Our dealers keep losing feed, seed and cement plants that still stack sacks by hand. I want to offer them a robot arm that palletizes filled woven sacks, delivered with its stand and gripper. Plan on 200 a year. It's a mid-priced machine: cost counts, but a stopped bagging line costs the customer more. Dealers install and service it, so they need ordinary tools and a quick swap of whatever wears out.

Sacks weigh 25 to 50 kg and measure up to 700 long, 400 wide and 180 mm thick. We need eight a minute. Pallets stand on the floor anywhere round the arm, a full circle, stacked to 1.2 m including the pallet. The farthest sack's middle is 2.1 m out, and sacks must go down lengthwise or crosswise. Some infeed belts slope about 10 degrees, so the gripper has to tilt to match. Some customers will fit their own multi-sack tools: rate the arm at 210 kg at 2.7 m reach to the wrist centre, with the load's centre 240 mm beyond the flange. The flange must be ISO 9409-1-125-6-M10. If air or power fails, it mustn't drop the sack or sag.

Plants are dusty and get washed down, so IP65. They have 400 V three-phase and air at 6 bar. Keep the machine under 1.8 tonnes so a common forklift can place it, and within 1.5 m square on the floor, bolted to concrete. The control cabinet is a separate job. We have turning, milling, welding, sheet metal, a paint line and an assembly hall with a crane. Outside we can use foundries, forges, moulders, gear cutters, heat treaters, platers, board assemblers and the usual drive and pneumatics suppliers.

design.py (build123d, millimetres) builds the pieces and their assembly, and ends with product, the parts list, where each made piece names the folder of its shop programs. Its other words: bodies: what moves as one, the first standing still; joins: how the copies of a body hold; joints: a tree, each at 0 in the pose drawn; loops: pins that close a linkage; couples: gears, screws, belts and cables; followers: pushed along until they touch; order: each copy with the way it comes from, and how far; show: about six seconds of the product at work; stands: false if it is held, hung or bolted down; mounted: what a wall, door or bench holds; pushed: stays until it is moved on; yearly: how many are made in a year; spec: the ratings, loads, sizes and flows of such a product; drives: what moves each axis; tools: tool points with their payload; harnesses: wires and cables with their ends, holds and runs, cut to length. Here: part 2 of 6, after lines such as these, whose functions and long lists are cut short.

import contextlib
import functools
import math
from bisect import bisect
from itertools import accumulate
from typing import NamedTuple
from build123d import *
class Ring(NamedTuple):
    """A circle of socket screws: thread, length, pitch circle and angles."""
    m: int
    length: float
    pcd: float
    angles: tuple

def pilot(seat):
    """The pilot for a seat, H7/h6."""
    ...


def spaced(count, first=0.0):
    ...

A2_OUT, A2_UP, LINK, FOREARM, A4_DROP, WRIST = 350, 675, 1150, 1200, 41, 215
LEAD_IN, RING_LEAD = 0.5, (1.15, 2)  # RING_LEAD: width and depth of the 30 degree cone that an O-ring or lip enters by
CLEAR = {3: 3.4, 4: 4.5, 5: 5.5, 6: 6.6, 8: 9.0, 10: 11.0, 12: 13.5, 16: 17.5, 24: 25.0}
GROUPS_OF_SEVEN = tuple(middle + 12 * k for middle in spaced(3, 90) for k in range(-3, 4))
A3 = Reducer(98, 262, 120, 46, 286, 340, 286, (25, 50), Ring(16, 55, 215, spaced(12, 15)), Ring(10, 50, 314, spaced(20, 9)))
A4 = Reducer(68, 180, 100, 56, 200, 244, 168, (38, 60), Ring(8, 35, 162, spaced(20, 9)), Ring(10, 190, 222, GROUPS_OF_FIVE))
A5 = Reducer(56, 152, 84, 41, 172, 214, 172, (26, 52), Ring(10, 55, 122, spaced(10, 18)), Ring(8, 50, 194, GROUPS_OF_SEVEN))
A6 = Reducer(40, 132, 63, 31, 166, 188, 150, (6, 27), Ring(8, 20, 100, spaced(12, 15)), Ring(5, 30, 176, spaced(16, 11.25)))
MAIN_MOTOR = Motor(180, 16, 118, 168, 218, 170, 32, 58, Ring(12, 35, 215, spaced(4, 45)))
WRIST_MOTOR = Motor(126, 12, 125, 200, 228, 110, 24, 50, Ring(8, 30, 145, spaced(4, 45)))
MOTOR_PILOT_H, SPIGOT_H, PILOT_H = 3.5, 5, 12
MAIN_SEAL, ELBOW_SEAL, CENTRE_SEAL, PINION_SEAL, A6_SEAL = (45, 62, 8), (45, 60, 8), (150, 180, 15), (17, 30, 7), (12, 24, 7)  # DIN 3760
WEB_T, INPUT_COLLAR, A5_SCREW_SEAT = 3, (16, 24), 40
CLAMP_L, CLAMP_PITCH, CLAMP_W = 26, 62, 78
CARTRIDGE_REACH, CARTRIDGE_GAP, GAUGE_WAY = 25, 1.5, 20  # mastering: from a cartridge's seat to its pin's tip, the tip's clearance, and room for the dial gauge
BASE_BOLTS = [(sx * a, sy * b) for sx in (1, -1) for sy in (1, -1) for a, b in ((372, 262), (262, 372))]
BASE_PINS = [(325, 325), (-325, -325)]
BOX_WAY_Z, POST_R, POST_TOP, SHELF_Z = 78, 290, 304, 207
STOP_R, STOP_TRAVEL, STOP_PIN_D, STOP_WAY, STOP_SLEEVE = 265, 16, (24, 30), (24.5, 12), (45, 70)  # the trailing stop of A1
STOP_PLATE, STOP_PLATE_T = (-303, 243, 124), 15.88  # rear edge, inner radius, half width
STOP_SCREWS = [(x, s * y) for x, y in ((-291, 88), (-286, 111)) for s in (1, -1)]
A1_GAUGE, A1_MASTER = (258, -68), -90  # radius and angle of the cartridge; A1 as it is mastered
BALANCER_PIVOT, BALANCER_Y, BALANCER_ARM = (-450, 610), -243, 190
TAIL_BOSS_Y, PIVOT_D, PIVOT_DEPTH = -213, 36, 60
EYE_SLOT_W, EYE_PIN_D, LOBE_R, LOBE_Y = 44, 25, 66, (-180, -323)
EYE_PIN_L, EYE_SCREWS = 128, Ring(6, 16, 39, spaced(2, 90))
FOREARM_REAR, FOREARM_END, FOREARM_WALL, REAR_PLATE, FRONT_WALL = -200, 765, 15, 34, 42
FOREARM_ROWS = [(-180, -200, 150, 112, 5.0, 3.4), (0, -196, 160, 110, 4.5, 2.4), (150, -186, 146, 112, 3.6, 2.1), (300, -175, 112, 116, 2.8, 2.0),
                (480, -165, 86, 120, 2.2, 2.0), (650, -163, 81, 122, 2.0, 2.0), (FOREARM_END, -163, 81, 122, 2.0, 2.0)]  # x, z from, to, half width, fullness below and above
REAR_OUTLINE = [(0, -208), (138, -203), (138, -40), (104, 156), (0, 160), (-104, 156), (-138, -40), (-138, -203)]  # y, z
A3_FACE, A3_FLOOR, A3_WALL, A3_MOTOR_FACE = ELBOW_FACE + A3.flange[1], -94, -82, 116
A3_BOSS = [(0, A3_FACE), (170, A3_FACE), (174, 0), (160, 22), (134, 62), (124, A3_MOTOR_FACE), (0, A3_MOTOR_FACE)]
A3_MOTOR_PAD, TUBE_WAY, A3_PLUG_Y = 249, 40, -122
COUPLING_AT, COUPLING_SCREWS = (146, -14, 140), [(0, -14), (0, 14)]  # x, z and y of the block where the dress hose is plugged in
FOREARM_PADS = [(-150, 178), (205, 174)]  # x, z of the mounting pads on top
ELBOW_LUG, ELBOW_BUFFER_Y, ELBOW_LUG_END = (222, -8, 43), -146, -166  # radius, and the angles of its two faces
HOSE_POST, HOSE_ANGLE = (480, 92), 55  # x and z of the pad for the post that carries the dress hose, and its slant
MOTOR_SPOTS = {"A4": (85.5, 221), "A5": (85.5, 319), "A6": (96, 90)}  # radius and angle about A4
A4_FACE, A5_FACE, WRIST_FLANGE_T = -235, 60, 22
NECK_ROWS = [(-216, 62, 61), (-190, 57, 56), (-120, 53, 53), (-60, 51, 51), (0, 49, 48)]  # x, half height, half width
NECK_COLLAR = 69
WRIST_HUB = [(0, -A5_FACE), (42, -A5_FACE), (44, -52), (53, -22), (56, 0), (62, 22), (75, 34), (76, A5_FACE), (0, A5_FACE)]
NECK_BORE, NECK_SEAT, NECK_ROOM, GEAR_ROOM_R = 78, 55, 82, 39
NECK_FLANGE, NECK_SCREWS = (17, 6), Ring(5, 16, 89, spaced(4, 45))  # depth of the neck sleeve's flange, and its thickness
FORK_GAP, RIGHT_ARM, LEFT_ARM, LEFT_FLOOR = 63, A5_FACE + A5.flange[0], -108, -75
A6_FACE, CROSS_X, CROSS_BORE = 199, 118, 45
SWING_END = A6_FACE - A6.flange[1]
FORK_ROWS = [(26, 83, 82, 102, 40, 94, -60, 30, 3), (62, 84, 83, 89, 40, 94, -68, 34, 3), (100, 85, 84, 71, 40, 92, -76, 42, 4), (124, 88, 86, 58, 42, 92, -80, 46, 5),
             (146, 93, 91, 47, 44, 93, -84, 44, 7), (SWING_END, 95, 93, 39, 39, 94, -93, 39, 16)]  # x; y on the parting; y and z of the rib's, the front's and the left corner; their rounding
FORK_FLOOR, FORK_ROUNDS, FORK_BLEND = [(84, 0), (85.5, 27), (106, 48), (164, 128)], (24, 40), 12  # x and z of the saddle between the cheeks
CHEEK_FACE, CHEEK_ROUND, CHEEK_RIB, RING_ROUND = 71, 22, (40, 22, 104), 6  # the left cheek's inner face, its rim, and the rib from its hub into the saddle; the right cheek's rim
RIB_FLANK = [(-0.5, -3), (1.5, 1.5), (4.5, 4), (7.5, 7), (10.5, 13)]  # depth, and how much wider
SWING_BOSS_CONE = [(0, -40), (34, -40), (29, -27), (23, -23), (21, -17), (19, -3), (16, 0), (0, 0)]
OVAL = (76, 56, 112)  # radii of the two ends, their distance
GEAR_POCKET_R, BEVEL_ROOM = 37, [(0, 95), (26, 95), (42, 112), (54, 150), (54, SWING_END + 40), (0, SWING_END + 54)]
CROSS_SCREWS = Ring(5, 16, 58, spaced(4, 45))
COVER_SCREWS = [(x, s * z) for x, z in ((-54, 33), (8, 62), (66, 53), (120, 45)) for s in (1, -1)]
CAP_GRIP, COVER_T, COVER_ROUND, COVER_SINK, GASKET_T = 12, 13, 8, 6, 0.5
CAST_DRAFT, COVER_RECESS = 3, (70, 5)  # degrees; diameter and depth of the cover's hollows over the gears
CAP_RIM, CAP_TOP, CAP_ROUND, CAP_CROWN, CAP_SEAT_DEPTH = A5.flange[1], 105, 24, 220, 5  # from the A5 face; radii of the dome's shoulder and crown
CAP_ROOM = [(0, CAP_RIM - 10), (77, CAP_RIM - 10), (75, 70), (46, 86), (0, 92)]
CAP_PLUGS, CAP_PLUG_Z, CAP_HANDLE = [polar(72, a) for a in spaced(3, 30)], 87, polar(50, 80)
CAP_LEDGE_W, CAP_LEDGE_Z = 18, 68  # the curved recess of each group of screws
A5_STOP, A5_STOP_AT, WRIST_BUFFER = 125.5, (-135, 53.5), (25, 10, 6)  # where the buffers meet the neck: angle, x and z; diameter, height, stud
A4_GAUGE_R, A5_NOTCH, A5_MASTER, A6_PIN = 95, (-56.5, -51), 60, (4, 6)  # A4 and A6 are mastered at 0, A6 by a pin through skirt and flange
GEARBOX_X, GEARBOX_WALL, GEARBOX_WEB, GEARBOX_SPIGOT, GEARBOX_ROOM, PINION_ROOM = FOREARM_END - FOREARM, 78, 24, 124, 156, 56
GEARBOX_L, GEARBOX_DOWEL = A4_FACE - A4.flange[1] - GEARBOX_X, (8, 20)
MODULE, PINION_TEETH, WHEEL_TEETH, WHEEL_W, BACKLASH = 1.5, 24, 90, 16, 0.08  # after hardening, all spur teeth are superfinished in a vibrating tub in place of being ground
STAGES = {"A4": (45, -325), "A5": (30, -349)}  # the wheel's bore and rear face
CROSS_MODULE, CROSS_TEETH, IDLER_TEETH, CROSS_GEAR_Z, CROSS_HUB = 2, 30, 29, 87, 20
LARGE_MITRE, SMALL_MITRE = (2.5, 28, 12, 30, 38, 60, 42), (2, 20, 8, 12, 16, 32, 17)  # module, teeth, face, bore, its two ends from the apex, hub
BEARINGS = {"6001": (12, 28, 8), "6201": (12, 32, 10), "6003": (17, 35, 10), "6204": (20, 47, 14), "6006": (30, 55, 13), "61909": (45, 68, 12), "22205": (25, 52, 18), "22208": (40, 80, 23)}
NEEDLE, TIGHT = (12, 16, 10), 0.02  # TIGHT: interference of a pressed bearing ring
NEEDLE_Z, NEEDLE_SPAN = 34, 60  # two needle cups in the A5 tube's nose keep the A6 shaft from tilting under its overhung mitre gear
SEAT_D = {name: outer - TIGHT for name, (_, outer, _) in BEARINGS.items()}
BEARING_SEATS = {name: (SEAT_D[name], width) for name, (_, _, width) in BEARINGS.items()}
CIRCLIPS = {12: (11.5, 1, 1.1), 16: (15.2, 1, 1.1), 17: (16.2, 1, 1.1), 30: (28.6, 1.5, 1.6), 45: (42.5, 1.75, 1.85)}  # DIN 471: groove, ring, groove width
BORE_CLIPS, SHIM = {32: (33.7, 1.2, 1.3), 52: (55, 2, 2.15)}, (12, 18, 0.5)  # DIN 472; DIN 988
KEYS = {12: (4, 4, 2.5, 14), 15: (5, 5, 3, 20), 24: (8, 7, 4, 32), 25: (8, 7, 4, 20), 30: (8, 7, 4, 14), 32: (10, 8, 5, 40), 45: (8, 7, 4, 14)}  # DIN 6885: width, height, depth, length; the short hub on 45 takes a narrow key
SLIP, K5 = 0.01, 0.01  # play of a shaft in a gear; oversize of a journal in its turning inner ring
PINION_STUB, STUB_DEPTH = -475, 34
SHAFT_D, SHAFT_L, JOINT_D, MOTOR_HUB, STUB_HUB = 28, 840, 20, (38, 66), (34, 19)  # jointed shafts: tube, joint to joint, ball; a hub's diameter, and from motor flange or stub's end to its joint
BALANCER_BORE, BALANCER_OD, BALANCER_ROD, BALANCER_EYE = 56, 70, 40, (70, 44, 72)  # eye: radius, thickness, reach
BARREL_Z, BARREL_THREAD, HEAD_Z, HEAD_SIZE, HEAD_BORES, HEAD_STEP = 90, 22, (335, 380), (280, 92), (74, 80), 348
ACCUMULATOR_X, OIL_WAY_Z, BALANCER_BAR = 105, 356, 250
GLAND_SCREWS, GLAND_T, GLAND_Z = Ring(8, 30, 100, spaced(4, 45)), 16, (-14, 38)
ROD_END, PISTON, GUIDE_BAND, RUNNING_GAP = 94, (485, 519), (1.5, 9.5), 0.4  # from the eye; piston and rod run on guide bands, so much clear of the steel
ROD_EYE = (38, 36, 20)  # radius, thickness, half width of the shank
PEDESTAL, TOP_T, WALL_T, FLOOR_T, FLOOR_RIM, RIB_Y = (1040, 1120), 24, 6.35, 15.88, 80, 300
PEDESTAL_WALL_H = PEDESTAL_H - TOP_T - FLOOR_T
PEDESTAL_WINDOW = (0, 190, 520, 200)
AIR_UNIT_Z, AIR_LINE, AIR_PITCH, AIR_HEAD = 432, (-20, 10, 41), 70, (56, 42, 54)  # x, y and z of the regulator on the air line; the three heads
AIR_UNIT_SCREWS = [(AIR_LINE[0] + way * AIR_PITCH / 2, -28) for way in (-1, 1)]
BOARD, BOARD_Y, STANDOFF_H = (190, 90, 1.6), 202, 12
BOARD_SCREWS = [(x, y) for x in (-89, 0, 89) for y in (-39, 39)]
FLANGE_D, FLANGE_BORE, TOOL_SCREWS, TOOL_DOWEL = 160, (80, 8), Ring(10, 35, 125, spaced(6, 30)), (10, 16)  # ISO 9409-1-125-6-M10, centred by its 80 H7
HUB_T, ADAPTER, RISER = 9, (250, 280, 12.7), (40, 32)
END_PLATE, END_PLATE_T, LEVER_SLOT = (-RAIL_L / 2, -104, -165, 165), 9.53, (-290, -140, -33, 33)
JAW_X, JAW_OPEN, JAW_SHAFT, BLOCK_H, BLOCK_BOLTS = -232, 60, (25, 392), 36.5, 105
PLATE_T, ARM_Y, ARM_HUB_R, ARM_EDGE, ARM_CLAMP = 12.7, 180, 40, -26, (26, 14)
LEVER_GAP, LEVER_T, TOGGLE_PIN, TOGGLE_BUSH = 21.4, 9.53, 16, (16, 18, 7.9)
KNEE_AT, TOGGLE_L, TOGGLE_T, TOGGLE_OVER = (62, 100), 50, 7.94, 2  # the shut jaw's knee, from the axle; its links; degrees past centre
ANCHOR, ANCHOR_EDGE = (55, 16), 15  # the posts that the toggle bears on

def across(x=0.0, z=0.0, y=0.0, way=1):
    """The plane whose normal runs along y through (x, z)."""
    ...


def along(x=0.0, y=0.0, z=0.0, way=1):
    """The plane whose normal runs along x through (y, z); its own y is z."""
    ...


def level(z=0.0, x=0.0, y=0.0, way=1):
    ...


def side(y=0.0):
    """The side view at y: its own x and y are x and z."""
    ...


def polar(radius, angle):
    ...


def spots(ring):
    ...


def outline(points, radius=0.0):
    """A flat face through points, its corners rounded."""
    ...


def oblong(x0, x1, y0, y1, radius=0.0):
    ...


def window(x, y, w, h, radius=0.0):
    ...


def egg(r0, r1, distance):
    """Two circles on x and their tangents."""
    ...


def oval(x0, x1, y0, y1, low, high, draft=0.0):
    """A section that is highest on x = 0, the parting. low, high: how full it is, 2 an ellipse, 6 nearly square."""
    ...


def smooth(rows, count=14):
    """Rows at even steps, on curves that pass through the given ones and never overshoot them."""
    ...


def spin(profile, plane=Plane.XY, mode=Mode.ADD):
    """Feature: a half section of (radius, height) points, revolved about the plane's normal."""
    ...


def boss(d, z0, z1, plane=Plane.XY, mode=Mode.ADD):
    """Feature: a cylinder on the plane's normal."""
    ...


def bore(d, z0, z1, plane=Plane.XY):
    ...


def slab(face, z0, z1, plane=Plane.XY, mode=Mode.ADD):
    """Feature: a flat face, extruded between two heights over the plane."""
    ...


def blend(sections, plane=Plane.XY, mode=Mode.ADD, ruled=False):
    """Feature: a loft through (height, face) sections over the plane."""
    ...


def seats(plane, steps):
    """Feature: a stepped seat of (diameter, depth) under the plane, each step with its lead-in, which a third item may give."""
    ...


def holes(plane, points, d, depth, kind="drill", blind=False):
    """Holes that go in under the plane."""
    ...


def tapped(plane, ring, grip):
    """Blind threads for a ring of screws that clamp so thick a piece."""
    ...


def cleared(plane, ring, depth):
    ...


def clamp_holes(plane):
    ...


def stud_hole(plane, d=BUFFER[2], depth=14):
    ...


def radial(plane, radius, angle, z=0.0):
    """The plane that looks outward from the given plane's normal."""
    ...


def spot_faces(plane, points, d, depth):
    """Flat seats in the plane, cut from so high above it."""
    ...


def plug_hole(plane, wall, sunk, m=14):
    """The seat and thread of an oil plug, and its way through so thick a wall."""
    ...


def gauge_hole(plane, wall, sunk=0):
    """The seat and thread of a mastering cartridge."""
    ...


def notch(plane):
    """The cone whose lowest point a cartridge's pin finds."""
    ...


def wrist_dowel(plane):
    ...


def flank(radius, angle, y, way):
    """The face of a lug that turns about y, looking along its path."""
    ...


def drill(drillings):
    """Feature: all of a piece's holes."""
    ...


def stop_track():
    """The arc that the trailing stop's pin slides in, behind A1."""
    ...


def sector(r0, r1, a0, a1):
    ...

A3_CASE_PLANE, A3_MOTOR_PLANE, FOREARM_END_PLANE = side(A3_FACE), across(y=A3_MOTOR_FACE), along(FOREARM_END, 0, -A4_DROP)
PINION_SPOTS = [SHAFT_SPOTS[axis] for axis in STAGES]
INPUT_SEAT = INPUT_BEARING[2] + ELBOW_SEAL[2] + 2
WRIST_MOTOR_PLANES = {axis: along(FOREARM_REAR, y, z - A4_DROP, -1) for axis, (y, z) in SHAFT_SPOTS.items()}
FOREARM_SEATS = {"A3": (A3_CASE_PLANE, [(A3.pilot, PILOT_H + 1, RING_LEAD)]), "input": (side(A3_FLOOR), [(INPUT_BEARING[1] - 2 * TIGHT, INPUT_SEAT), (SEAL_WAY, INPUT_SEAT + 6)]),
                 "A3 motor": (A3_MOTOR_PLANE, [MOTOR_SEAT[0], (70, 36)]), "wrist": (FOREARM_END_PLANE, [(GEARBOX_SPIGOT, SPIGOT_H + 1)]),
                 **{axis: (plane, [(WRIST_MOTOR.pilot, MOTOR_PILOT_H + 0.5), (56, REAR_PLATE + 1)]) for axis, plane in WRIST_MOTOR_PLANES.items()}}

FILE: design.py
FOREARM_CLAMPS = {"elbow": Plane((FOREARM_PADS[1][0], 0, FOREARM_PADS[1][1]), (0, 1, 0), (0, 0, 1)), "rear": Plane((FOREARM_PADS[0][0], 0, FOREARM_PADS[0][1]), (-1, 0, 0), (0, 0, 1)),
                  "hose": Plane((HOSE_POST[0], 0, HOSE_POST[1]), polar(1, HOSE_ANGLE), (0, 0, 1))}
ELBOW_BUFFERS = [flank(ELBOW_LUG[0], angle, ELBOW_BUFFER_Y, way) for angle, way in zip(ELBOW_LUG[1:], (-1, 1))]
A3_PLUGS = [radial(side(A3_PLUG_Y), A3.outer / 2 - 2, angle) for angle in (90, 270)]
COUPLING_PLANE = across(*COUPLING_AT)
FOREARM_HOLES = (sum(map(clamp_holes, FOREARM_CLAMPS.values()), []) + sum(map(stud_hole, ELBOW_BUFFERS), [])
                 + [hole for plane in A3_PLUGS for hole in plug_hole(plane, 32, 4)] + holes(COUPLING_PLANE, COUPLING_SCREWS, 6, 14, "tap", True)
                 + tapped(A3_CASE_PLANE, A3.case_screws, A3.flange[1] - A3.flange[0]) + tapped(A3_MOTOR_PLANE, MAIN_MOTOR.screws, MAIN_MOTOR.flange)
                 + tapped(FOREARM_END_PLANE, A4.case_screws, FOREARM + A4_FACE - A4.flange[0] - FOREARM_END) + wrist_dowel(FOREARM_END_PLANE)
                 + [hole for plane in WRIST_MOTOR_PLANES.values() for hole in tapped(plane, WRIST_MOTOR.screws, WRIST_MOTOR.flange)])


@functools.cache
def forearm_body():
    front = FOREARM_REAR + REAR_PLATE
    with BuildPart() as forearm:
        slab(outline(REAR_OUTLINE, 30), FOREARM_REAR, front + 1, along())
        slab(outline([(front - 4, -160), (front, 0), (front - 4, 160), (0, 160), (0, -160)]), -300, 300, mode=Mode.SUBTRACT)
        blend([(x, oval(-half, half, z0, z1, *full)) for x, z0, z1, half, *full in smooth(FOREARM_ROWS)], along())
        spin(A3_BOSS, across())
        blend([(0, oblong(-184, -120, -94, 74, 10)), (135, oblong(-180, -120, -90, 70, 10))], side())
        for plane in FOREARM_CLAMPS.values():
            blend([(-70, window(0, 0, CLAMP_L + 44, CLAMP_W + 36, 24)), (0, window(0, 0, CLAMP_L + 6, CLAMP_W + 6, 8))], plane)
        radius, first, last = ELBOW_LUG
        blend([(0, sector(150, radius + 32, first, last)), (-ELBOW_LUG_END, sector(radius - 22, radius + 22, first, last))], side())
        blend([(60, outline([(100, 95), (185, 40), (185, -20), (100, -20)], 12)), (140, outline([(108, 80), (160, 35), (160, -14), (108, -14)], 12))], across())
        spin([(0, A3_MOTOR_FACE), (A3_MOTOR_PAD / 2, A3_MOTOR_FACE), (A3_MOTOR_PAD / 2 + 1.5, 145), (0, 145)], across(), Mode.SUBTRACT)
    return forearm.part


@functools.cache
def forearm_rooms():
    """The hollow for the three wrist shafts, open at the front."""
    rows = [(FOREARM_REAR + REAR_PLATE, *FOREARM_ROWS[0][1:]), *FOREARM_ROWS[1:-1], (FOREARM_END - FRONT_WALL, *FOREARM_ROWS[-1][1:])]
    with BuildPart() as rooms:
        blend([(x, oval(FOREARM_WALL - half, half - FOREARM_WALL, z0 + FOREARM_WALL, z1 - FOREARM_WALL, *full)) for x, z0, z1, half, *full in smooth(rows)], along())
        bore(A3.pilot + 18, A3_FACE, A3_WALL, across())
        spin([(0, 0), (52, 0), (42, INPUT_SEAT + 5), (0, INPUT_SEAT + 5)], across(y=A3_FLOOR), Mode.SUBTRACT)
        bore(MAIN_MOTOR.screws.pcd + 32, A3_MOTOR_FACE - 32, A3_MOTOR_FACE, across())
        boss(GEARBOX_SPIGOT - 16, -60, 1, FOREARM_END_PLANE)
        for y, z in PINION_SPOTS:
            boss(TUBE_WAY, -60, 1, along(FOREARM_END, y, z - A4_DROP))
    return rooms.part


A3_POCKET = [(0, A3_FACE - 10), (A3.pilot / 2 - 3, A3_FACE - 10), (A3.pilot / 2 - 5, A3_FLOOR), (0, A3_FLOOR)]


def make_forearm():
    with BuildPart() as forearm:
        add(forearm_body())
        add(forearm_rooms(), mode=Mode.SUBTRACT)
        spin(A3_POCKET, across(), Mode.SUBTRACT)
        for plane, steps in FOREARM_SEATS.values():
            seats(plane, steps)
        drill(FOREARM_HOLES)
    return forearm.part


A4_PLANE, A5_PLANE, A6_PLANE = along(A4_FACE, way=-1), across(y=A5_FACE), along(A6_FACE, way=-1)
SUPPORT_DEPTH, SUPPORT_CORE = BEARINGS["61909"][2] + MAIN_SEAL[2] + 1, 56
WRIST_SEATS = {"A4": (A4_PLANE, [(A4.spigot, NECK_FLANGE[0]), (NECK_BORE, NECK_SEAT + 1)]), "A5": (A5_PLANE, [(A5.spigot, SPIGOT_H + 1)]),
               "support": (side(-A5_FACE), [BEARING_SEATS["61909"], (MAIN_SEAL[1], SUPPORT_DEPTH)])}
A4_CARTRIDGE, HUB_PLUG = along(A4_FACE + WRIST_FLANGE_T, -A4_GAUGE_R), along(53, 6)
# The two threads of the A5 carrier that stand over the neck's bore go through into it, with oil at both ends
A5_THREADS = [hole._replace(depth=A5_FACE - NECK_ROOM / 2 + 9, blind=False) if hole.at.X < 0 and abs(hole.at.Z) < NECK_ROOM / 2 else hole for hole in tapped(A5_PLANE, A5.carrier_screws, A5_SCREW_SEAT)]
WRIST_HOLES = (cleared(A4_PLANE, A4.carrier_screws, WRIST_FLANGE_T) + A5_THREADS + tapped(A4_PLANE.offset(-NECK_FLANGE[0]), NECK_SCREWS, NECK_FLANGE[1])
               + gauge_hole(A4_CARTRIDGE, WRIST_FLANGE_T) + notch(across(A5_NOTCH[0], 0, A5_NOTCH[1], -1)) + plug_hole(HUB_PLUG, 16, 9))


@functools.cache
def wrist_body():
    with BuildPart() as wrist:
        blend([(x, oval(-w, w, -h, h, 2.6, 2.6)) for x, h, w in smooth(NECK_ROWS, 10)], along())
        spin([(0, 0), (96, 0), (96, 12), (91, WRIST_FLANGE_T), (NECK_COLLAR, WRIST_FLANGE_T), (NECK_COLLAR, WRIST_FLANGE_T + 7), (48, 56), (0, 56)], along(A4_FACE))
        boss(22, -WRIST_FLANGE_T, 0, A4_CARTRIDGE)
        spin(WRIST_HUB, across())
    return wrist.part


@functools.cache
def wrist_rooms():
    """The neck's bore and the room of the four mitre gears."""
    with BuildPart() as rooms:
        spin([(0, A4_FACE - 1), (NECK_BORE / 2 - 3, A4_FACE - 1), (NECK_BORE / 2 - 3, A4_FACE + NECK_SEAT), (NECK_ROOM / 2, A4_FACE + NECK_SEAT), (NECK_ROOM / 2, -16), (0, -16)], along())
        spin([(0, -A5_FACE - 1), (SUPPORT_CORE / 2, -A5_FACE - 1), (SUPPORT_CORE / 2, -36), (GEAR_ROOM_R, -28), (GEAR_ROOM_R, A5_FACE + 1), (0, A5_FACE + 1)], across())
    return rooms.part


def make_wrist_body():
    with BuildPart() as wrist:
        add(wrist_body())
        add(wrist_rooms(), mode=Mode.SUBTRACT)
        for plane, steps in WRIST_SEATS.values():
            seats(plane, steps)
        drill(WRIST_HOLES)
    return wrist.part


CROSS_PLANES = [across(x, 0, LEFT_FLOOR, -1) for x in (0, CROSS_X)]
SWING_SEATS = {"A5": (across(y=RIGHT_ARM), [(A5.nose, RIGHT_ARM - FORK_GAP + FORK_BLEND)]), "A6": (along(SWING_END), [(A6.pilot, A6.length - A6.flange[1] + 1, RING_LEAD)]),
               "first": (CROSS_PLANES[0], [(CROSS_BORE, -FORK_GAP - LEFT_FLOOR + 1, RING_LEAD)]), "second": (CROSS_PLANES[1], [(CROSS_BORE, 57, RING_LEAD)])}
SWING_BOSS = across(132, 0, 112)
SWING_PLUGS = [(radial(along(134), 96, 47), 53, 10), (radial(side(-94), OVAL[0] - 3, 180), 38, 4), (radial(across(OVAL[2], 0, -94, -1), OVAL[1] - 3, 54), 16, 4)]  # seat, wall, sunk
A5_CARTRIDGE = across(*polar(A5_NOTCH[0], A5_MASTER), A5_NOTCH[1] - CARTRIDGE_GAP - CARTRIDGE_REACH, -1)
WRIST_BUFFERS = [Plane(Rot(0, way * A5_STOP, 0) * level(way * (A5_STOP_AT[1] + WRIST_BUFFER[1]), A5_STOP_AT[0], way=-way).location) for way in (1, -1)]
SWING_HOLES = (tapped(across(y=RIGHT_ARM), A5.case_screws, A5.flange[1] - A5.flange[0] + CAP_GRIP) + tapped(along(SWING_END), A6.case_screws, A6.flange[1] - A6.flange[0])
               + holes(side(LEFT_ARM), COVER_SCREWS, 6, 14, "tap", True) + holes(side(LEFT_FLOOR), [(CROSS_X / 2, 0)], 12, -FORK_GAP - LEFT_FLOOR, "ream")
               + holes(CROSS_PLANES[0], spots(CROSS_SCREWS), 5, -FORK_GAP - LEFT_FLOOR, "tap") + tapped(CROSS_PLANES[1], CROSS_SCREWS, 5)
               + stud_hole(SWING_BOSS, 14) + holes(SWING_BOSS, [(0, 0)], 10, 92) + [hole for plug in SWING_PLUGS for hole in plug_hole(*plug)]
               + gauge_hole(A5_CARTRIDGE, -FORK_GAP - A5_CARTRIDGE.origin.Y, A5_CARTRIDGE.origin.Y - LEFT_ARM)
               + [hole for plane in WRIST_BUFFERS for hole in spot_faces(plane, [(0, 0)], WRIST_BUFFER[0] + 3, 7) + stud_hole(plane, WRIST_BUFFER[2], 11)])


def fork_section(parting, rib_y, rib_z, front_y, front_z, left_y, left_z, rounding):
    """The facets round A6, which narrow into the rib under the right cheek."""
    half = [(rib_y, rib_z), (front_y, front_z), (-front_y, front_z), (left_y, left_z)]
    corners = [Vector(p) for p in [(parting, 0), *half, (left_y - 2, 0), *((y, -z) for y, z in half[::-1])]]
    bends = [(b + (a - b).normalized() * rounding, b, b + (c - b).normalized() * rounding) for a, b, c in zip(corners[-1:] + corners, corners, corners[1:] + corners)]
    return Face(Wire([edge for bend, after in zip(bends, bends[1:] + bends) for edge in (Edge.make_bezier(*bend), Edge.make_line(bend[-1], after[0]))]))


def fork_gap():
    """The room of the wrist's neck: a saddle that blends into both cheeks."""
    with BuildSketch(mode=Mode.PRIVATE) as saddle:
        add(outline([(-120, 0), *FORK_FLOOR, (-120, FORK_FLOOR[-1][1])]))
        for corner, radius in zip(FORK_FLOOR[1:], FORK_ROUNDS):
            fillet(saddle.vertices().sort_by_distance((*corner, 0))[0], radius)
    top = FORK_FLOOR[-1][1]
    with BuildPart() as gap:
        slab(outline([(-CHEEK_FACE, 0), (FORK_GAP, 0), (FORK_GAP + top / 50, top), (-CHEEK_FACE - top / 50, top)]), -120, SWING_END, along())
        slab(saddle.face(), -100, 100, side(), Mode.INTERSECT)
        fillet([edge for edge in gap.edges() if abs(edge.center().Y) > A5_FACE and edge.center().X > FORK_FLOOR[0][0]], FORK_BLEND)
        mirror(about=Plane.XY)
    return gap.part


def cheek_rib():
    """The hub on the left cheek and the rib that runs from it into the saddle; their flanks slope so that they draw."""
    hub, root, reach = CHEEK_RIB
    with BuildPart() as rib:
        blend([(FORK_GAP + depth, egg(hub + wider, root + wider, reach)) for depth, wider in RIB_FLANK], side())
        slab(outline([(-FORK_GAP - 1.2, -60), (-FORK_GAP, 0), (-FORK_GAP - 1.2, 60), (0, 60), (0, -60)]), -120, SWING_END, along(), Mode.SUBTRACT)
    return rib.part


@functools.cache
def swing_body():
    with BuildPart() as swing:
        slab(egg(*OVAL), CHEEK_FACE - 1, -LEFT_ARM, side())
        fillet(swing.edges().group_by(Axis.Y)[-1], CHEEK_ROUND)
        boss(A5.outer, FORK_GAP - 0.5, RIGHT_ARM, across())
        fillet(swing.edges(Select.LAST).group_by(Axis.Y)[0], RING_ROUND)
        blend([(x, fork_section(*row)) for x, *row in smooth(FORK_ROWS, 8)], along())
        add(fork_gap(), mode=Mode.SUBTRACT)
        add(cheek_rib())
        spin(SWING_BOSS_CONE, SWING_BOSS)
    return swing.part


def make_swing_housing():
    with BuildPart() as swing:
        add(swing_body())
        spin(BEVEL_ROOM, along(), Mode.SUBTRACT)
        slab(egg(GEAR_POCKET_R, GEAR_POCKET_R, CROSS_X), -LEFT_FLOOR, -LEFT_ARM, side(), Mode.SUBTRACT)
        bore(A5.outer + 2, 0, 6, across(y=RIGHT_ARM))
        for plane, steps in SWING_SEATS.values():
            seats(plane, steps)
        drill(SWING_HOLES)
    return swing.part


# ---------------------------------------------------------------- turned pieces, gears and their features
def stepped(outside, inside=(), edge=LEAD_IN):
    """The half section of a turned piece from rows of (diameter, z from, z to), its ends chamfered."""
    def contour(rows, way):
        points = [(d / 2, z) for d, *ends in rows for z in ends]
        (r0, z0), (r1, z1) = points[0], points[-1]
        return [(r0 - way * edge, z0), (r0, z0 + edge), *points[1:-1], (r1, z1 - edge), (r1 - way * edge, z1)]
    return contour(outside, 1) + (contour(inside, -1) if inside else [(0, outside[0][1]), (0, outside[-1][2])])[::-1]


def clip_groove(d, z, way):
    """The groove (diameter, z from, z to) of a circlip that lies against z, on that side."""
    return CIRCLIPS[d][0], *sorted((z, z + way * CIRCLIPS[d][2]))


def key_outline(d, z):
    width, _, _, length = KEYS[d]
    return Pos(z - (length - width) / 2, 0) * egg(width / 2, width / 2, length - width)


KEY_PLANE = Plane((0, 0, 0), (0, 0, 1), (1, 0, 0))


def keyway_top(d):
    return d / 2 + KEYS[d][1] - KEYS[d][2] + 0.3


def keyway(d, z0, z1):
    """Feature: the keyway of a hub, on +x."""
    slab(oblong(0, keyway_top(d), -KEYS[d][0] / 2, KEYS[d][0] / 2), z0, z1, mode=Mode.SUBTRACT)


def fitted_key(d, z):
    """Feature: the key that a bought shaft comes with."""
    slab(key_outline(d, z), d / 2 - 3, keyway_top(d) - 0.3, KEY_PLANE)


class Turned(NamedTuple):
    """A half section, outside grooves (diameter, z from, z to), key seats (shaft, z) and holes."""
    profile: list
    grooves: tuple = ()
    keys: tuple = ()
    holes: tuple = ()


def turn(piece):
    """Feature: the body of a turned piece with all that it lists."""
    spin(piece.profile)
    for d, z0, z1 in piece.grooves:
        spin([(d / 2, z0), (d, z0), (d, z1), (d / 2, z1)], mode=Mode.SUBTRACT)
    for d, z in piece.keys:
        slab(key_outline(d, z), d / 2 - KEYS[d][2], d, KEY_PLANE, Mode.SUBTRACT)
    if piece.holes:
        drill(piece.holes)


def tooth_half(module, teeth, radius, backlash):
    """Half the angle of an involute tooth of 20 degrees at that radius."""
    pitch, angle = module * teeth / 2, math.radians(20)
    here = math.acos(min(pitch * math.cos(angle) / radius, 1))
    return math.degrees((math.pi * module / 2 - backlash) / (2 * pitch) + math.tan(angle) - angle - math.tan(here) + here)


def spur_outline(module, teeth):
    pitch = module * teeth / 2
    root, tip = pitch - 1.25 * module, pitch + module
    start = max(root, pitch * math.cos(math.radians(20)))
    radii, edges = (start, (start + tip) / 2, tip), []
    for middle in spaced(teeth):
        rise, fall = ([polar(r, middle + s * tooth_half(module, teeth, r, BACKLASH)) for r in (root, *radii)] for s in (-1, 1))
        edges += [Edge.make_three_point_arc(*rise[1:]), Edge.make_line(rise[-1], fall[-1]), Edge.make_three_point_arc(*fall[:0:-1]),
                  Edge.make_line(fall[0], polar(root, middle + 360 / teeth - tooth_half(module, teeth, root, BACKLASH)))]
        edges += [Edge.make_line(*points[:2]) for points in (rise, fall) if start > root]
    return Face(Wire(edges))


def gear_blank(rows, d):
    """The turned blank of a gear, from rows of (diameter, z from, z to) and its bore."""
    z0, z1 = rows[0][1], rows[-1][2]
    return Turned([(size / 2, z) for size, *ends in rows for z in ends] + [(d / 2 + LEAD_IN, z1), (d / 2, z1 - LEAD_IN), (d / 2, z0 + LEAD_IN), (d / 2 + LEAD_IN, z0)])


def gear_bore(d, z0, z1):
    spin([(0, z0), (0, z1), *gear_blank([(0, z0, z1)], d).profile[2:]], mode=Mode.SUBTRACT)


def make_wheel(axis):
    d = STAGES[axis][0]
    with BuildPart() as wheel:
        slab(spur_outline(MODULE, WHEEL_TEETH), 0, WHEEL_W)
        gear_bore(d, 0, WHEEL_W)
        keyway(d, 0, WHEEL_W)
    return wheel.part


def pinion_journals():
    """The stub, the seat of the 6003 and the seal, and the seat of the 6204."""
    shoulder = GEARBOX_X + GEARBOX_WALL
    step = shoulder - BEARINGS["6204"][2] - 1
    return [(15 - SLIP, PINION_STUB, GEARBOX_X - 4), (17 + K5, GEARBOX_X - 4, step), (20 + K5, step, shoulder)]


def pinion_shaft(axis):
    return Turned(stepped([*pinion_journals(), (26, GEARBOX_X + GEARBOX_WALL, STAGES[axis][1])]), [clip_groove(17, GEARBOX_X, -1)], [(15, PINION_STUB + 15)])


def make_pinion(axis):
    x = STAGES[axis][1]
    with BuildPart() as pinion:
        turn(pinion_shaft(axis))
        slab(spur_outline(MODULE, PINION_TEETH), x - 1, x + WHEEL_W + 1)
    return pinion.part


CROSS_NOSE, CROSS_END = SMALL_MITRE[5], 5 - LEFT_FLOOR
CROSS_GEAR_END = CROSS_GEAR_Z + WHEEL_W


def make_cross_gear():
    with BuildPart() as gear:
        slab(spur_outline(CROSS_MODULE, CROSS_TEETH), CROSS_GEAR_Z, CROSS_GEAR_END)
        boss(CROSS_HUB, CROSS_END, CROSS_GEAR_Z)
        gear_bore(12, CROSS_END, CROSS_GEAR_END)
        keyway(12, CROSS_END, CROSS_GEAR_END)
    return gear.part


def make_idler():
    with BuildPart() as gear:
        slab(spur_outline(CROSS_MODULE, IDLER_TEETH), CROSS_GEAR_Z, CROSS_GEAR_END)
        gear_bore(SEAT_D["6001"], CROSS_GEAR_Z, CROSS_GEAR_END)
    return gear.part


# The A5 tube, the A6 shaft and their sleeve: z runs rearward from the wrist centre
NECK_FRONT, NECK_REAR = LARGE_MITRE[5], -A4_FACE - SPIGOT_H

A5_WHEEL = (-STAGES["A5"][1] - WHEEL_W, -STAGES["A5"][1])
A6_BEARING = (-GEARBOX_X - 9, -GEARBOX_X + 1)
A6_TILT = math.degrees(math.asin(MOTOR_SPOTS["A6"][0] / SHAFT_L))
A6_STUB = SHAFT_L * (1 - math.cos(math.radians(A6_TILT))) - PINION_STUB
A5_CLIPS = [(LARGE_MITRE[4], -1), (NECK_REAR, 1), (A5_WHEEL[0], -1), (A5_WHEEL[1], 1)]
A6_CLIPS = [(SMALL_MITRE[5], 1), (SMALL_MITRE[4], -1), (A6_BEARING[0] - SHIM[2], -1), (A6_BEARING[1] + SHIM[2], 1)]
LARGE_KEY, SMALL_KEY = sum(LARGE_MITRE[4:6]) / 2, sum(SMALL_MITRE[4:6]) / 2
NEEDLE_SEAT = (NEEDLE[1] - TIGHT, NEEDLE_Z, NEEDLE_Z + NEEDLE_SPAN + NEEDLE[2])
A5_TUBE = Turned(stepped([(30 + K5, NEEDLE_Z, NECK_FRONT + 13), (35, NECK_FRONT + 13, NECK_REAR - 13), (30 + K5, NECK_REAR - 13, A5_WHEEL[1] + 4.5)],
                         [NEEDLE_SEAT, (14, NEEDLE_SEAT[2], A5_WHEEL[1] + 4.5)]), [clip_groove(30, *c) for c in A5_CLIPS], [(30, LARGE_KEY), (30, sum(A5_WHEEL) / 2)])
A6_JOURNALS = [(12 - SLIP, 13, A6_BEARING[0] - 1), (12 + K5, A6_BEARING[0] - 1, A6_BEARING[1] + 1), (12 - SLIP, A6_BEARING[1] + 1, A6_STUB)]
A6_SHAFT = Turned(stepped(A6_JOURNALS), [clip_groove(12, *c) for c in A6_CLIPS], [(12, SMALL_KEY), (12, A6_STUB - 15)])
NECK_SHOULDER = -A4_FACE - NECK_FLANGE[0]
NECK_SCREW_SEAT = level(NECK_SHOULDER + NECK_FLANGE[1])
NECK_SLEEVE = Turned(stepped([(70, NECK_FRONT, -A4_FACE - NECK_SEAT), (NECK_BORE + 0.03, -A4_FACE - NECK_SEAT, NECK_SHOULDER), (A4.spigot - 1, NECK_SHOULDER, NECK_SCREW_SEAT.origin.Z), (70, NECK_SCREW_SEAT.origin.Z, NECK_REAR)],
                             [(SEAT_D["6006"], NECK_FRONT, NECK_FRONT + 13), (50, NECK_FRONT + 13, NECK_REAR - 13), (SEAT_D["6006"], NECK_REAR - 13, NECK_REAR)]),
                     holes=cleared(NECK_SCREW_SEAT, NECK_SCREWS, NECK_FLANGE[1]))
CROSS_SPAN = (CROSS_NOSE + BEARINGS["6201"][2], CROSS_END - BEARINGS["6201"][2])
# The sleeve is screwed into the cheek and sealed there by an O-ring, and its nose slides in the floating bearing of A5
CROSS_GROOVE = (-LEFT_FLOOR - 9, -LEFT_FLOOR - 5)
CROSS_SLEEVE = Turned(stepped([(CROSS_BORE - TIGHT / 2, CROSS_NOSE, -LEFT_FLOOR), (70, -LEFT_FLOOR, CROSS_END)],
                              [(SEAT_D["6201"], CROSS_NOSE, CROSS_SPAN[0]), (27, *CROSS_SPAN), (SEAT_D["6201"], CROSS_SPAN[1], CROSS_END)]), [(CROSS_BORE - 4.8, *CROSS_GROOVE)],
                      holes=cleared(level(CROSS_END), CROSS_SCREWS, 5))
CROSS_SHAFT = Turned(stepped([(12 + K5, 13, CROSS_SPAN[0]), (16, *CROSS_SPAN), (12 + K5, CROSS_SPAN[1], CROSS_GEAR_END + 3)]),
                     [clip_groove(12, SMALL_MITRE[4], -1), clip_groove(12, CROSS_GEAR_END, 1)], [(12, SMALL_KEY), (12, CROSS_GEAR_END - WHEEL_W / 2)])
IDLER_PIN = Turned(stepped([(12.03, FORK_GAP + 1, -LEFT_FLOOR), (16, -LEFT_FLOOR, CROSS_GEAR_Z), (12 - SLIP, CROSS_GEAR_Z, 7 - LEFT_ARM)]), [clip_groove(12, CROSS_GEAR_END, 1)])  # the cover bears its outer end
FLANGE_T = WRIST - A6_FACE
TOOL_FLANGE = Turned(stepped([(FLANGE_D, 0, FLANGE_T)], [(FLANGE_BORE[0], 0, FLANGE_BORE[1]), (A6.spigot, FLANGE_BORE[1], FLANGE_T)]),
                     holes=holes(level(way=-1), spots(TOOL_SCREWS), 10, FLANGE_T, "tap") + cleared(level(way=-1), A6.carrier_screws, FLANGE_T)
                     + holes(level(way=-1), [(TOOL_SCREWS.pcd / 2, 0)], TOOL_DOWEL[0], FLANGE_T, "ream"))
FLANGE_PIN_HOLE = holes(radial(level(), FLANGE_D / 2, 180, FLANGE_T - A6_PIN[1]), [(0, 0)], A6_PIN[0], 8, "ream", True)
FLANGE_SINK = (14, 9)
ADAPTER_HUB = Turned(stepped([(FLANGE_D - 4, -HUB_T, 0), (pilot(FLANGE_BORE[0]), 0, 6)], [(40, -HUB_T, 6)]),
                     holes=cleared(level(), TOOL_SCREWS, HUB_T) + holes(level(), [(TOOL_SCREWS.pcd / 2, 0)], TOOL_DOWEL[0], HUB_T, "ream"))
PIVOT_COLLAR = TAIL_BOSS_Y - BALANCER_Y - BEARINGS["22208"][2] / 2
PIVOT_END = PIVOT_COLLAR + BEARINGS["22208"][2]
PIVOT_PIN = Turned(stepped([(PIVOT_D + 0.06, 2 - PIVOT_DEPTH, 0), (40 + TIGHT, 0, PIVOT_END), (50, PIVOT_END, PIVOT_END + 10)]),
                   holes=stud_hole(level(PIVOT_END + 10), 12, 18))  # the thread takes a puller
EYE_PIN = Turned(stepped([(EYE_PIN_D - 0.02, -EYE_PIN_L, 0), (52, 0, 5)]), holes=cleared(level(5), EYE_SCREWS, 5))
LINK_Y = (LEVER_GAP / 2, LEVER_GAP / 2 + TOGGLE_T + 0.2)  # the inner faces of the toggle's lower and upper links
PIN_GRIPS = {"Lever pin": LINK_Y[1], "Knee pin": LINK_Y[1] + TOGGLE_T + 0.2, "Anchor pin": LEVER_SLOT[3] + ANCHOR[1] + 0.2}  # half of what lies between head and circlip
TOGGLE_PINS = {name: Turned(stepped([(TOGGLE_PIN - 0.04, -grip - 4, grip), (21, grip, grip + 3)]), [clip_groove(TOGGLE_PIN, -grip, -1)]) for name, grip in PIN_GRIPS.items()}
STOP_PIN = Turned(stepped([(STOP_PIN_D[0], SHELF_Z - STOP_WAY[1], SHELF_Z + 2), (STOP_PIN_D[1], SHELF_Z + 2, POST_TOP - 0.5), (STOP_PIN_D[0], POST_TOP - 0.5, POST_TOP + 15)], edge=1))
VENT_Z = (BALANCER_EYE[2] + BARREL_Z) / 2
VENT = across(0, VENT_Z, -51, -1)  # for the air behind the piston
CAP_RELIEF = (BALANCER_OD + 1, BARREL_Z, BARREL_Z + 5)
BALANCER_CAP = Turned([(0, BALANCER_EYE[2]), *stepped([(102, BALANCER_EYE[2], BARREL_Z + BARREL_THREAD)], edge=1)[:-2], (BALANCER_OD / 2, BARREL_Z + BARREL_THREAD), (BALANCER_OD / 2, BARREL_Z), (0, BARREL_Z)],
                      holes=stud_hole(VENT, 8) + holes(VENT, [(0, 0)], 5, 34, blind=True) + holes(level(BARREL_Z), [(0, -20)], 5, BARREL_Z - VENT_Z, blind=True))
BARREL_RINGS = [(d - 4.8, z, z + 4) for d, z in zip(HEAD_BORES, (HEAD_Z[0] + 4, HEAD_Z[1] - 12))]
BALANCER_BARREL = Turned([*stepped([(BALANCER_OD, BARREL_Z, HEAD_Z[0]), (HEAD_BORES[0] - 0.04, HEAD_Z[0], HEAD_STEP), (HEAD_BORES[1] - 0.04, HEAD_STEP, HEAD_Z[1])], edge=1)[:-2],
                          (BALANCER_BORE / 2 + 1.5, HEAD_Z[1]), (BALANCER_BORE / 2, HEAD_Z[1] - 4), (BALANCER_BORE / 2, BARREL_Z)],
                         [*BARREL_RINGS, (HEAD_BORES[0], OIL_WAY_Z - 4, OIL_WAY_Z + 6)], holes=[hole for way in (1, -1) for hole in holes(along(way * HEAD_BORES[1] / 2, 0, OIL_WAY_Z + 1, way), [(0, 0)], 9, 14)])
GLAND_GROOVES = {"Rod guide band": (BALANCER_ROD + 2 * GUIDE_BAND[0], -9, 0.7), "Rod seal": (50, 12, 20), "Rod wiper": (48, 30, 34)}
BALANCER_GLAND = Turned(stepped([(BALANCER_BORE - 0.04, GLAND_Z[0], 0), (GLAND_SCREWS.pcd + 16, 0, GLAND_T), (64, GLAND_T, GLAND_Z[1])], [(BALANCER_ROD + RUNNING_GAP, *GLAND_Z)]), [(BALANCER_BORE - 4.8, -10, -6)],
                        holes=cleared(level(GLAND_T), GLAND_SCREWS, GLAND_T))
PISTON_GROOVES = {"Piston seal": (46, 5 - PISTON[1], 13 - PISTON[1]), "Piston guide band": (BALANCER_BORE - 2 * GUIDE_BAND[0], 18 - PISTON[1], 27.7 - PISTON[1])}
PISTON_ROD = Turned([*stepped([(BALANCER_BORE - RUNNING_GAP, -PISTON[1], -PISTON[0]), (BALANCER_ROD - 0.06, -PISTON[0], -ROD_END)], edge=1.5)[:-4],
                     (BALANCER_ROD / 2 - 0.03, -ROD_END - 5), (BALANCER_ROD / 2 - 2, -ROD_END), (12, -ROD_END), (12, 34.5 - ROD_END), (10.5, 36 - ROD_END), (0, 36 - ROD_END), (0, -PISTON[1])],
                    [*PISTON_GROOVES.values(), (19.6, -ROD_END, 6 - ROD_END)])
ARM_KEY = ARM_Y + PLATE_T - KEYS[25][3] / 2
JAW_AXLE = Turned(stepped([(JAW_SHAFT[0] - 0.02, -JAW_SHAFT[1] / 2, JAW_SHAFT[1] / 2)], edge=1), keys=[(25, -ARM_KEY), (25, ARM_KEY)])


def make_a5_tube():
    with BuildPart() as tube:
        turn(A5_TUBE)
    return tube.part


def make_a6_shaft():
    with BuildPart() as shaft:
        turn(A6_SHAFT)
    return shaft.part


def make_neck_sleeve():
    with BuildPart() as sleeve:
        turn(NECK_SLEEVE)
    return sleeve.part


def make_cross_sleeve():
    with BuildPart() as sleeve:
        turn(CROSS_SLEEVE)
    return sleeve.part


def make_cross_shaft():
    with BuildPart() as shaft:
        turn(CROSS_SHAFT)
    return shaft.part


def make_idler_pin():
    with BuildPart() as pin:
        turn(IDLER_PIN)
    return pin.part


def make_adapter_hub():
    with BuildPart() as hub:
        turn(ADAPTER_HUB)
    return hub.part


def make_pivot_pin():
    with BuildPart() as pin:
        turn(PIVOT_PIN)
    return pin.part


def make_eye_pin():
    with BuildPart() as pin:
        turn(EYE_PIN)
    return pin.part


def make_toggle_pin(name):
    with BuildPart() as pin:
        turn(TOGGLE_PINS[name])
    return pin.part


def make_stop_pin():
    with BuildPart() as pin:
        turn(STOP_PIN)
    return pin.part


def make_balancer_cap():
    with BuildPart() as cap:
        turn(BALANCER_CAP)
        bore(*CAP_RELIEF)
    return cap.part


def make_balancer_barrel():
    with BuildPart() as barrel:
        turn(BALANCER_BARREL)
    return barrel.part


def make_piston_rod():
    with BuildPart() as rod:
        turn(PISTON_ROD)
    return rod.part


def make_jaw_axle():
    with BuildPart() as axle:
        turn(JAW_AXLE)
    return axle.part


def make_tool_flange():
    with BuildPart() as flange:
        turn(TOOL_FLANGE)
        drill(FLANGE_PIN_HOLE)
        with Locations(*spots(A6.carrier_screws)):
            Cylinder(FLANGE_SINK[0] / 2, 2 * FLANGE_SINK[1], mode=Mode.SUBTRACT)
    return flange.part


def make_balancer_gland():
    with BuildPart() as gland:
        turn(BALANCER_GLAND)
        for groove in GLAND_GROOVES.values():
            bore(*groove)
    return gland.part


# ---------------------------------------------------------------- wrist housings and covers
GEARBOX = stepped([(pilot(GEARBOX_SPIGOT), -SPIGOT_H, 0), (A4.outer, 0, GEARBOX_L)])
GEARBOX_ROOMS = [(GEARBOX_ROOM, (0, 0)), *((PINION_ROOM, spot) for spot in PINION_SPOTS)]
GEARBOX_PILOT = [(A4.pilot, A4.length - A4.flange[1] + 1)]
A6_SEAT_DEPTH = SPIGOT_H - GEARBOX_X - A6_BEARING[0]
A6_SEAT_GROOVE = (BORE_CLIPS[32][0], -GEARBOX_X - A6_BEARING[1] - BORE_CLIPS[32][2], -GEARBOX_X - A6_BEARING[1])
GEARBOX_REAR_SEATS = [*((level(0, *spot, way=-1), [BEARING_SEATS["6003"], (PINION_SEAL[1], 22), (24, GEARBOX_WEB + 3)]) for spot in PINION_SPOTS),
                      (level(-SPIGOT_H, way=-1), [(SEAT_D["6201"], A6_SEAT_DEPTH), (A6_SEAL[1], A6_SEAT_DEPTH + 11), (18, SPIGOT_H + GEARBOX_WEB + 1)])]
GEARBOX_FRONT_SEATS = [(level(GEARBOX_WALL, *spot), [BEARING_SEATS["6204"]]) for spot in PINION_SPOTS]
GEARBOX_PLUGS = [(radial(level(), A4.outer / 2 - 2, angle, 104), wall, 2) for angle, wall in ((90, 44), (235, 24), (305, 24))]  # filler and two drains
GUIDE_SEAT = along(A4.outer / 2, 0, 75)  # the guide that keeps the dress hose beside the wrist
GEARBOX_HOLES = cleared(level(GEARBOX_L), A4.case_screws, GEARBOX_L)
GEARBOX_SIDE_HOLES = stud_hole(GUIDE_SEAT) + [hole for plug in GEARBOX_PLUGS for hole in plug_hole(*plug)]
GEARBOX_DOWELS = wrist_dowel(level(GEARBOX_L)) + wrist_dowel(Plane((0, 0, 0), (-1, 0, 0), (0, 0, -1)))


@functools.cache
def gearbox_rooms():
    with BuildPart() as rooms:
        spin([(0, GEARBOX_WEB), (GEARBOX_ROOM / 2 - 6, GEARBOX_WEB), (GEARBOX_ROOM / 2, GEARBOX_WEB + 6), (GEARBOX_ROOM / 2, GEARBOX_WALL), (0, GEARBOX_WALL)])
        for spot in PINION_SPOTS:
            bore(64, GEARBOX_WEB, GEARBOX_WALL, level(0, *spot))
            boss(40, GEARBOX_WEB + 2, GEARBOX_WALL, level(0, *spot))
        for d, spot in GEARBOX_ROOMS:
            spin([(0, GEARBOX_WALL), (d / 2, GEARBOX_WALL), (d / 2 + 3, GEARBOX_L + 10), (0, GEARBOX_L + 10)], level(0, *spot))
    return rooms.part


def make_gear_housing():
    with BuildPart() as housing:
        spin(GEARBOX)
        add(gearbox_rooms(), mode=Mode.SUBTRACT)
        for plane, steps in [(level(GEARBOX_L), GEARBOX_PILOT), *GEARBOX_REAR_SEATS]:
            seats(plane, steps)
        for plane, [(d, depth)] in GEARBOX_FRONT_SEATS:
            bore(d, -depth, 0, plane)
        bore(*A6_SEAT_GROOVE)
        drill(GEARBOX_HOLES + GEARBOX_SIDE_HOLES + GEARBOX_DOWELS)
    return housing.part


CAP_SEAT = A5.flange[1] + CAP_GRIP
CAP_SINKS = [(level(CAP_SEAT, *spot), 14.5) for spot in spots(A5.case_screws)] + [(level(CAP_PLUG_Z, *spot), 26) for spot in CAP_PLUGS]
CAP_HOLES = cleared(level(CAP_SEAT), A5.case_screws, CAP_GRIP) + holes(level(CAP_PLUG_Z), CAP_PLUGS, 14, 14, "tap", True) + holes(level(CAP_PLUG_Z), CAP_PLUGS, 6, 24, blind=True)
CAP_HOLES += stud_hole(level(CAP_TOP - 5, *CAP_HANDLE), 6, 8)  # takes a handle to lift the cap off
CAP_PILOT = (level(CAP_RIM, way=-1), [(A5.pilot, CAP_SEAT_DEPTH)])


def cap_ledges():
    radius = A5.case_screws.pcd / 2 + 1
    return [SlotArc(CenterArc((0, 0), radius, first, last - first, mode=Mode.PRIVATE), CAP_LEDGE_W, mode=Mode.PRIVATE).face() for first, last in zip(GROUPS_OF_SEVEN[::7], GROUPS_OF_SEVEN[6::7])]


def cap_room():
    with BuildPart() as room:
        with BuildSketch(Plane.XZ) as section:
            add(outline(CAP_ROOM))
            fillet(section.vertices().filter_by(lambda v: v.X > 0 and v.Y > CAP_RIM), 10)
        revolve(axis=Axis.Z)
    return room.part


def cap_body(rim=CAP_RIM):
    """The dome, from that height of its rim."""
    radius = lambda z: A5.outer / 2 - (z - CAP_RIM) * math.tan(math.radians(CAST_DRAFT / 2))
    eaves = CAP_TOP - CAP_CROWN + math.sqrt(CAP_CROWN ** 2 - radius(CAP_TOP) ** 2)
    with BuildPart() as cap:
        with BuildSketch(Plane.XZ) as section:
            with BuildLine():
                Polyline((0, CAP_TOP), (0, rim), (radius(rim), rim), (radius(eaves), eaves))
                TangentArc((0, CAP_TOP), (radius(eaves), eaves), tangent=(1, 0))
            make_face()
            fillet(section.vertices().sort_by_distance((radius(eaves), eaves, 0))[0], CAP_ROUND)
        revolve(axis=Axis.Z)
    return cap.part


def make_wrist_cap():
    ledges = cap_ledges()
    with BuildPart() as cap:
        add(cap_body())
        add(cap_room(), mode=Mode.SUBTRACT)
        for ledge in ledges:
            slab(ledge, CAP_LEDGE_Z, CAP_TOP, level(), Mode.SUBTRACT)
        seats(*CAP_PILOT)
        for plane, d in CAP_SINKS:
            bore(d, 0, CAP_TOP - CAP_RIM, plane)
        drill(CAP_HOLES)
    return cap.part


GAUGE_SPOT = [polar(A5_NOTCH[0], A5_MASTER)]
COVER_HOLES = holes(level(COVER_T), COVER_SCREWS, CLEAR[6], COVER_T)
GAUGE_HOLE = (level(COVER_T, *GAUGE_SPOT[0]), [(GAUGE_WAY, COVER_T + 0.5)])
IDLER_SEAT = (level(0, CROSS_X / 2, way=-1), [(12, 8)])
COVER_HOLLOWS = [(level(0, x, way=-1), [COVER_RECESS]) for x in (0, CROSS_X)]


def cover_body(stock=0):
    """The oval dish, with so much stock on its sealing face."""
    r0, r1, distance = OVAL
    drafted = lambda z: z * math.tan(math.radians(CAST_DRAFT))
    with BuildPart() as cover:
        extrude(level(-stock).location * egg(r0 + drafted(stock), r1 + drafted(stock), distance), COVER_T + stock, dir=(0, 0, 1), taper=CAST_DRAFT)
        fillet(cover.edges().group_by(Axis.Z)[-1], COVER_ROUND)
    return cover.part


def make_wrist_cover():
    with BuildPart() as cover:
        add(cover_body())
        with Locations(level(COVER_T)), Locations(*COVER_SCREWS):
            CounterBoreHole(CLEAR[6] / 2, 5.5, COVER_SINK)
        for seat in (*COVER_HOLLOWS, IDLER_SEAT, GAUGE_HOLE):
            seats(*seat)
    return cover.part


def plate(face, thickness, bores=(), cutouts=()):
    """Feature: a flat blank with its round holes, as (points, diameter), and other cut-outs."""
    with BuildSketch(mode=Mode.PRIVATE) as blank:
        add(face)
        for points, d in bores:
            with Locations(*points):
                Circle(d / 2, mode=Mode.SUBTRACT)
        for cutout in cutouts:
            add(cutout, mode=Mode.SUBTRACT)
    extrude(blank.sketch, thickness, dir=(0, 0, 1))


def make_cover_gasket():
    with BuildPart() as gasket:
        plate(egg(*OVAL), GASKET_T, [(COVER_SCREWS, CLEAR[6]), (GAUGE_SPOT, GAUGE_WAY)], [egg(GEAR_POCKET_R, GEAR_POCKET_R, CROSS_X)])
    return gasket.part


# ---------------------------------------------------------------- balancer
EYE_SEAT = [(SEAT_D["22208"], (BALANCER_EYE[1] + BEARINGS["22208"][2]) / 2), (70, BALANCER_EYE[1] + 1)]


PIVOT_SCREWS, PIVOT_COVER_T = Ring(6, 20, 104, spaced(4, 45)), 8
EYE_HOLES = tapped(level(BALANCER_EYE[1] / 2), PIVOT_SCREWS, PIVOT_COVER_T)
PIVOT_NOSE = (BEARINGS["22208"][2] - BALANCER_EYE[1]) / 2
PIVOT_COVER = Turned(stepped([(BEARINGS["22208"][1] - 0.2, PIVOT_NOSE, 0), (122, 0, PIVOT_COVER_T)], [(70, PIVOT_NOSE, PIVOT_COVER_T)]), holes=cleared(level(PIVOT_COVER_T), PIVOT_SCREWS, PIVOT_COVER_T))


def make_pivot_cover():
    """It keeps the bearing's outer ring in the eye."""
    with BuildPart() as cover:
        turn(PIVOT_COVER)
    return cover.part


def eye_outline():
    radius, _, reach = BALANCER_EYE
    x, y = polar(radius, 55)
    return Face(Wire([Edge.make_three_point_arc((x, y), (-radius, 0), (x, -y)), *Wire.make_polygon([(x, -y), (reach, -31), (reach, 31), (x, y)], close=False).edges()]))


def make_balancer_eye():
    with BuildPart() as eye:
        slab(eye_outline(), -BALANCER_EYE[1] / 2, BALANCER_EYE[1] / 2)
        seats(level(BALANCER_EYE[1] / 2), EYE_SEAT)
        drill(EYE_HOLES)
    return eye.part


ROD_EYE_SEAT = [(SEAT_D["22205"], (ROD_EYE[1] + BEARINGS["22205"][2]) / 2), (46, ROD_EYE[1] + 1)]
ROD_EYE_GROOVE = (BORE_CLIPS[52][0], BEARINGS["22205"][2] / 2, BEARINGS["22205"][2] / 2 + BORE_CLIPS[52][2])
ROD_EYE_HOLE = stud_hole(along(-ROD_END, way=-1), 24, 41)


def rod_eye_outline():
    radius, _, half = ROD_EYE
    with BuildSketch(mode=Mode.PRIVATE) as eye:
        Circle(radius)
        add(oblong(-ROD_END, 0, -half, half))
        fillet(eye.vertices().filter_by_position(Axis.X, -radius, 0), 20)
    return eye.face()


def make_rod_eye():
    with BuildPart() as eye:
        slab(rod_eye_outline(), -ROD_EYE[1] / 2, ROD_EYE[1] / 2)
        seats(level(ROD_EYE[1] / 2), ROD_EYE_SEAT)
        bore(*ROD_EYE_GROOVE)
        drill(ROD_EYE_HOLE)
    return eye.part


HEAD_SEAT = [(HEAD_BORES[1], HEAD_Z[1] - HEAD_STEP, RING_LEAD), (HEAD_BORES[0], HEAD_Z[1] - HEAD_Z[0] + 1, RING_LEAD)]
HEAD_PLUGS = [along(way * HEAD_SIZE[0] / 2, 0, OIL_WAY_Z, way) for way in (1, -1)]
GAUGE_PLANE = level(HEAD_Z[1], -78)
HEAD_HOLES = (holes(level(HEAD_Z[0], way=-1), [(-ACCUMULATOR_X, 0), (ACCUMULATOR_X, 0)], 22, 15, "tap", True) + tapped(level(HEAD_Z[1]), GLAND_SCREWS, GLAND_T) + stud_hole(GAUGE_PLANE, 14, 16)
              + [hole for plane in HEAD_PLUGS for hole in stud_hole(plane, 14) + holes(plane, [(0, 0)], 12, 104)])


def make_balancer_head():
    with BuildPart() as head:
        slab(window(0, 0, *HEAD_SIZE, 20), *HEAD_Z)
        seats(level(HEAD_Z[1]), HEAD_SEAT)
        drill(HEAD_HOLES)
    return head.part


# ---------------------------------------------------------------- pedestal and connection box
TOP_HOLES = holes(level(TOP_T), BASE_BOLTS, 24, TOP_T, "tap") + holes(level(TOP_T), BASE_PINS, 20, TOP_T, "ream")
PEDESTAL_END_HOLES = holes(level(WALL_T, 0, AIR_UNIT_Z), AIR_UNIT_SCREWS, 6, WALL_T, "tap")


STOP_PLATE_HOLES = holes(level(STOP_PLATE_T), STOP_SCREWS, 10.2, STOP_PLATE_T) + notch(level(STOP_PLATE_T, *polar(A1_GAUGE[0], A1_GAUGE[1] + A1_MASTER)))


def stop_plate_outline():
    rear, radius, half = STOP_PLATE
    with BuildSketch(mode=Mode.PRIVATE) as blank:
        add(outline([(rear, -half), (-252, -half), (-200, -90), (-200, 90), (-252, half), (rear, half)], 6))
        Circle(radius, mode=Mode.SUBTRACT)
        add(stop_track(), mode=Mode.SUBTRACT)
    return blank.face()


def make_stop_plate():
    with BuildPart() as top:
        plate(stop_plate_outline(), STOP_PLATE_T)
        drill(STOP_PLATE_HOLES)
    return top.part


def make_pedestal_top():
    with BuildPart() as top:
        plate(window(0, 0, *PEDESTAL), TOP_T)
        drill(TOP_HOLES)
    return top.part


def make_pedestal_floor():
    x, y = (size / 2 + FLOOR_RIM / 2 for size in PEDESTAL)
    anchors = [(i * x, j * y) for i in (-1, 0, 1) for j in (-1, 0, 1) if i or j]
    with BuildPart() as floor:
        plate(window(0, 0, *(size + 2 * FLOOR_RIM for size in PEDESTAL), 30), FLOOR_T, [(anchors, 22)], [window(0, 0, *(size - FLOOR_RIM for size in PEDESTAL), 30)])
    return floor.part


def make_pedestal_wall():
    with BuildPart() as wall:
        plate(window(0, PEDESTAL_WALL_H / 2, PEDESTAL[0] - 2 * WALL_T, PEDESTAL_WALL_H), WALL_T)
    return wall.part


def make_pedestal_end():
    with BuildPart() as end:
        plate(window(0, PEDESTAL_WALL_H / 2, PEDESTAL[1], PEDESTAL_WALL_H), WALL_T, cutouts=[window(*PEDESTAL_WINDOW, 15)])
        drill(PEDESTAL_END_HOLES)
    return end.part


def channel(width, depth, thickness, radius):
    """The section of a sheet bent to a U that opens toward +y."""
    return (oblong(-width / 2, width / 2, 0, 2 * depth, radius + thickness) - oblong(thickness - width / 2, width / 2 - thickness, thickness, 2 * depth, radius)) & oblong(-width, width, 0, depth)


STANDOFF_SPOTS = [(x, y + BOARD_Y) for x, y in BOARD_SCREWS]
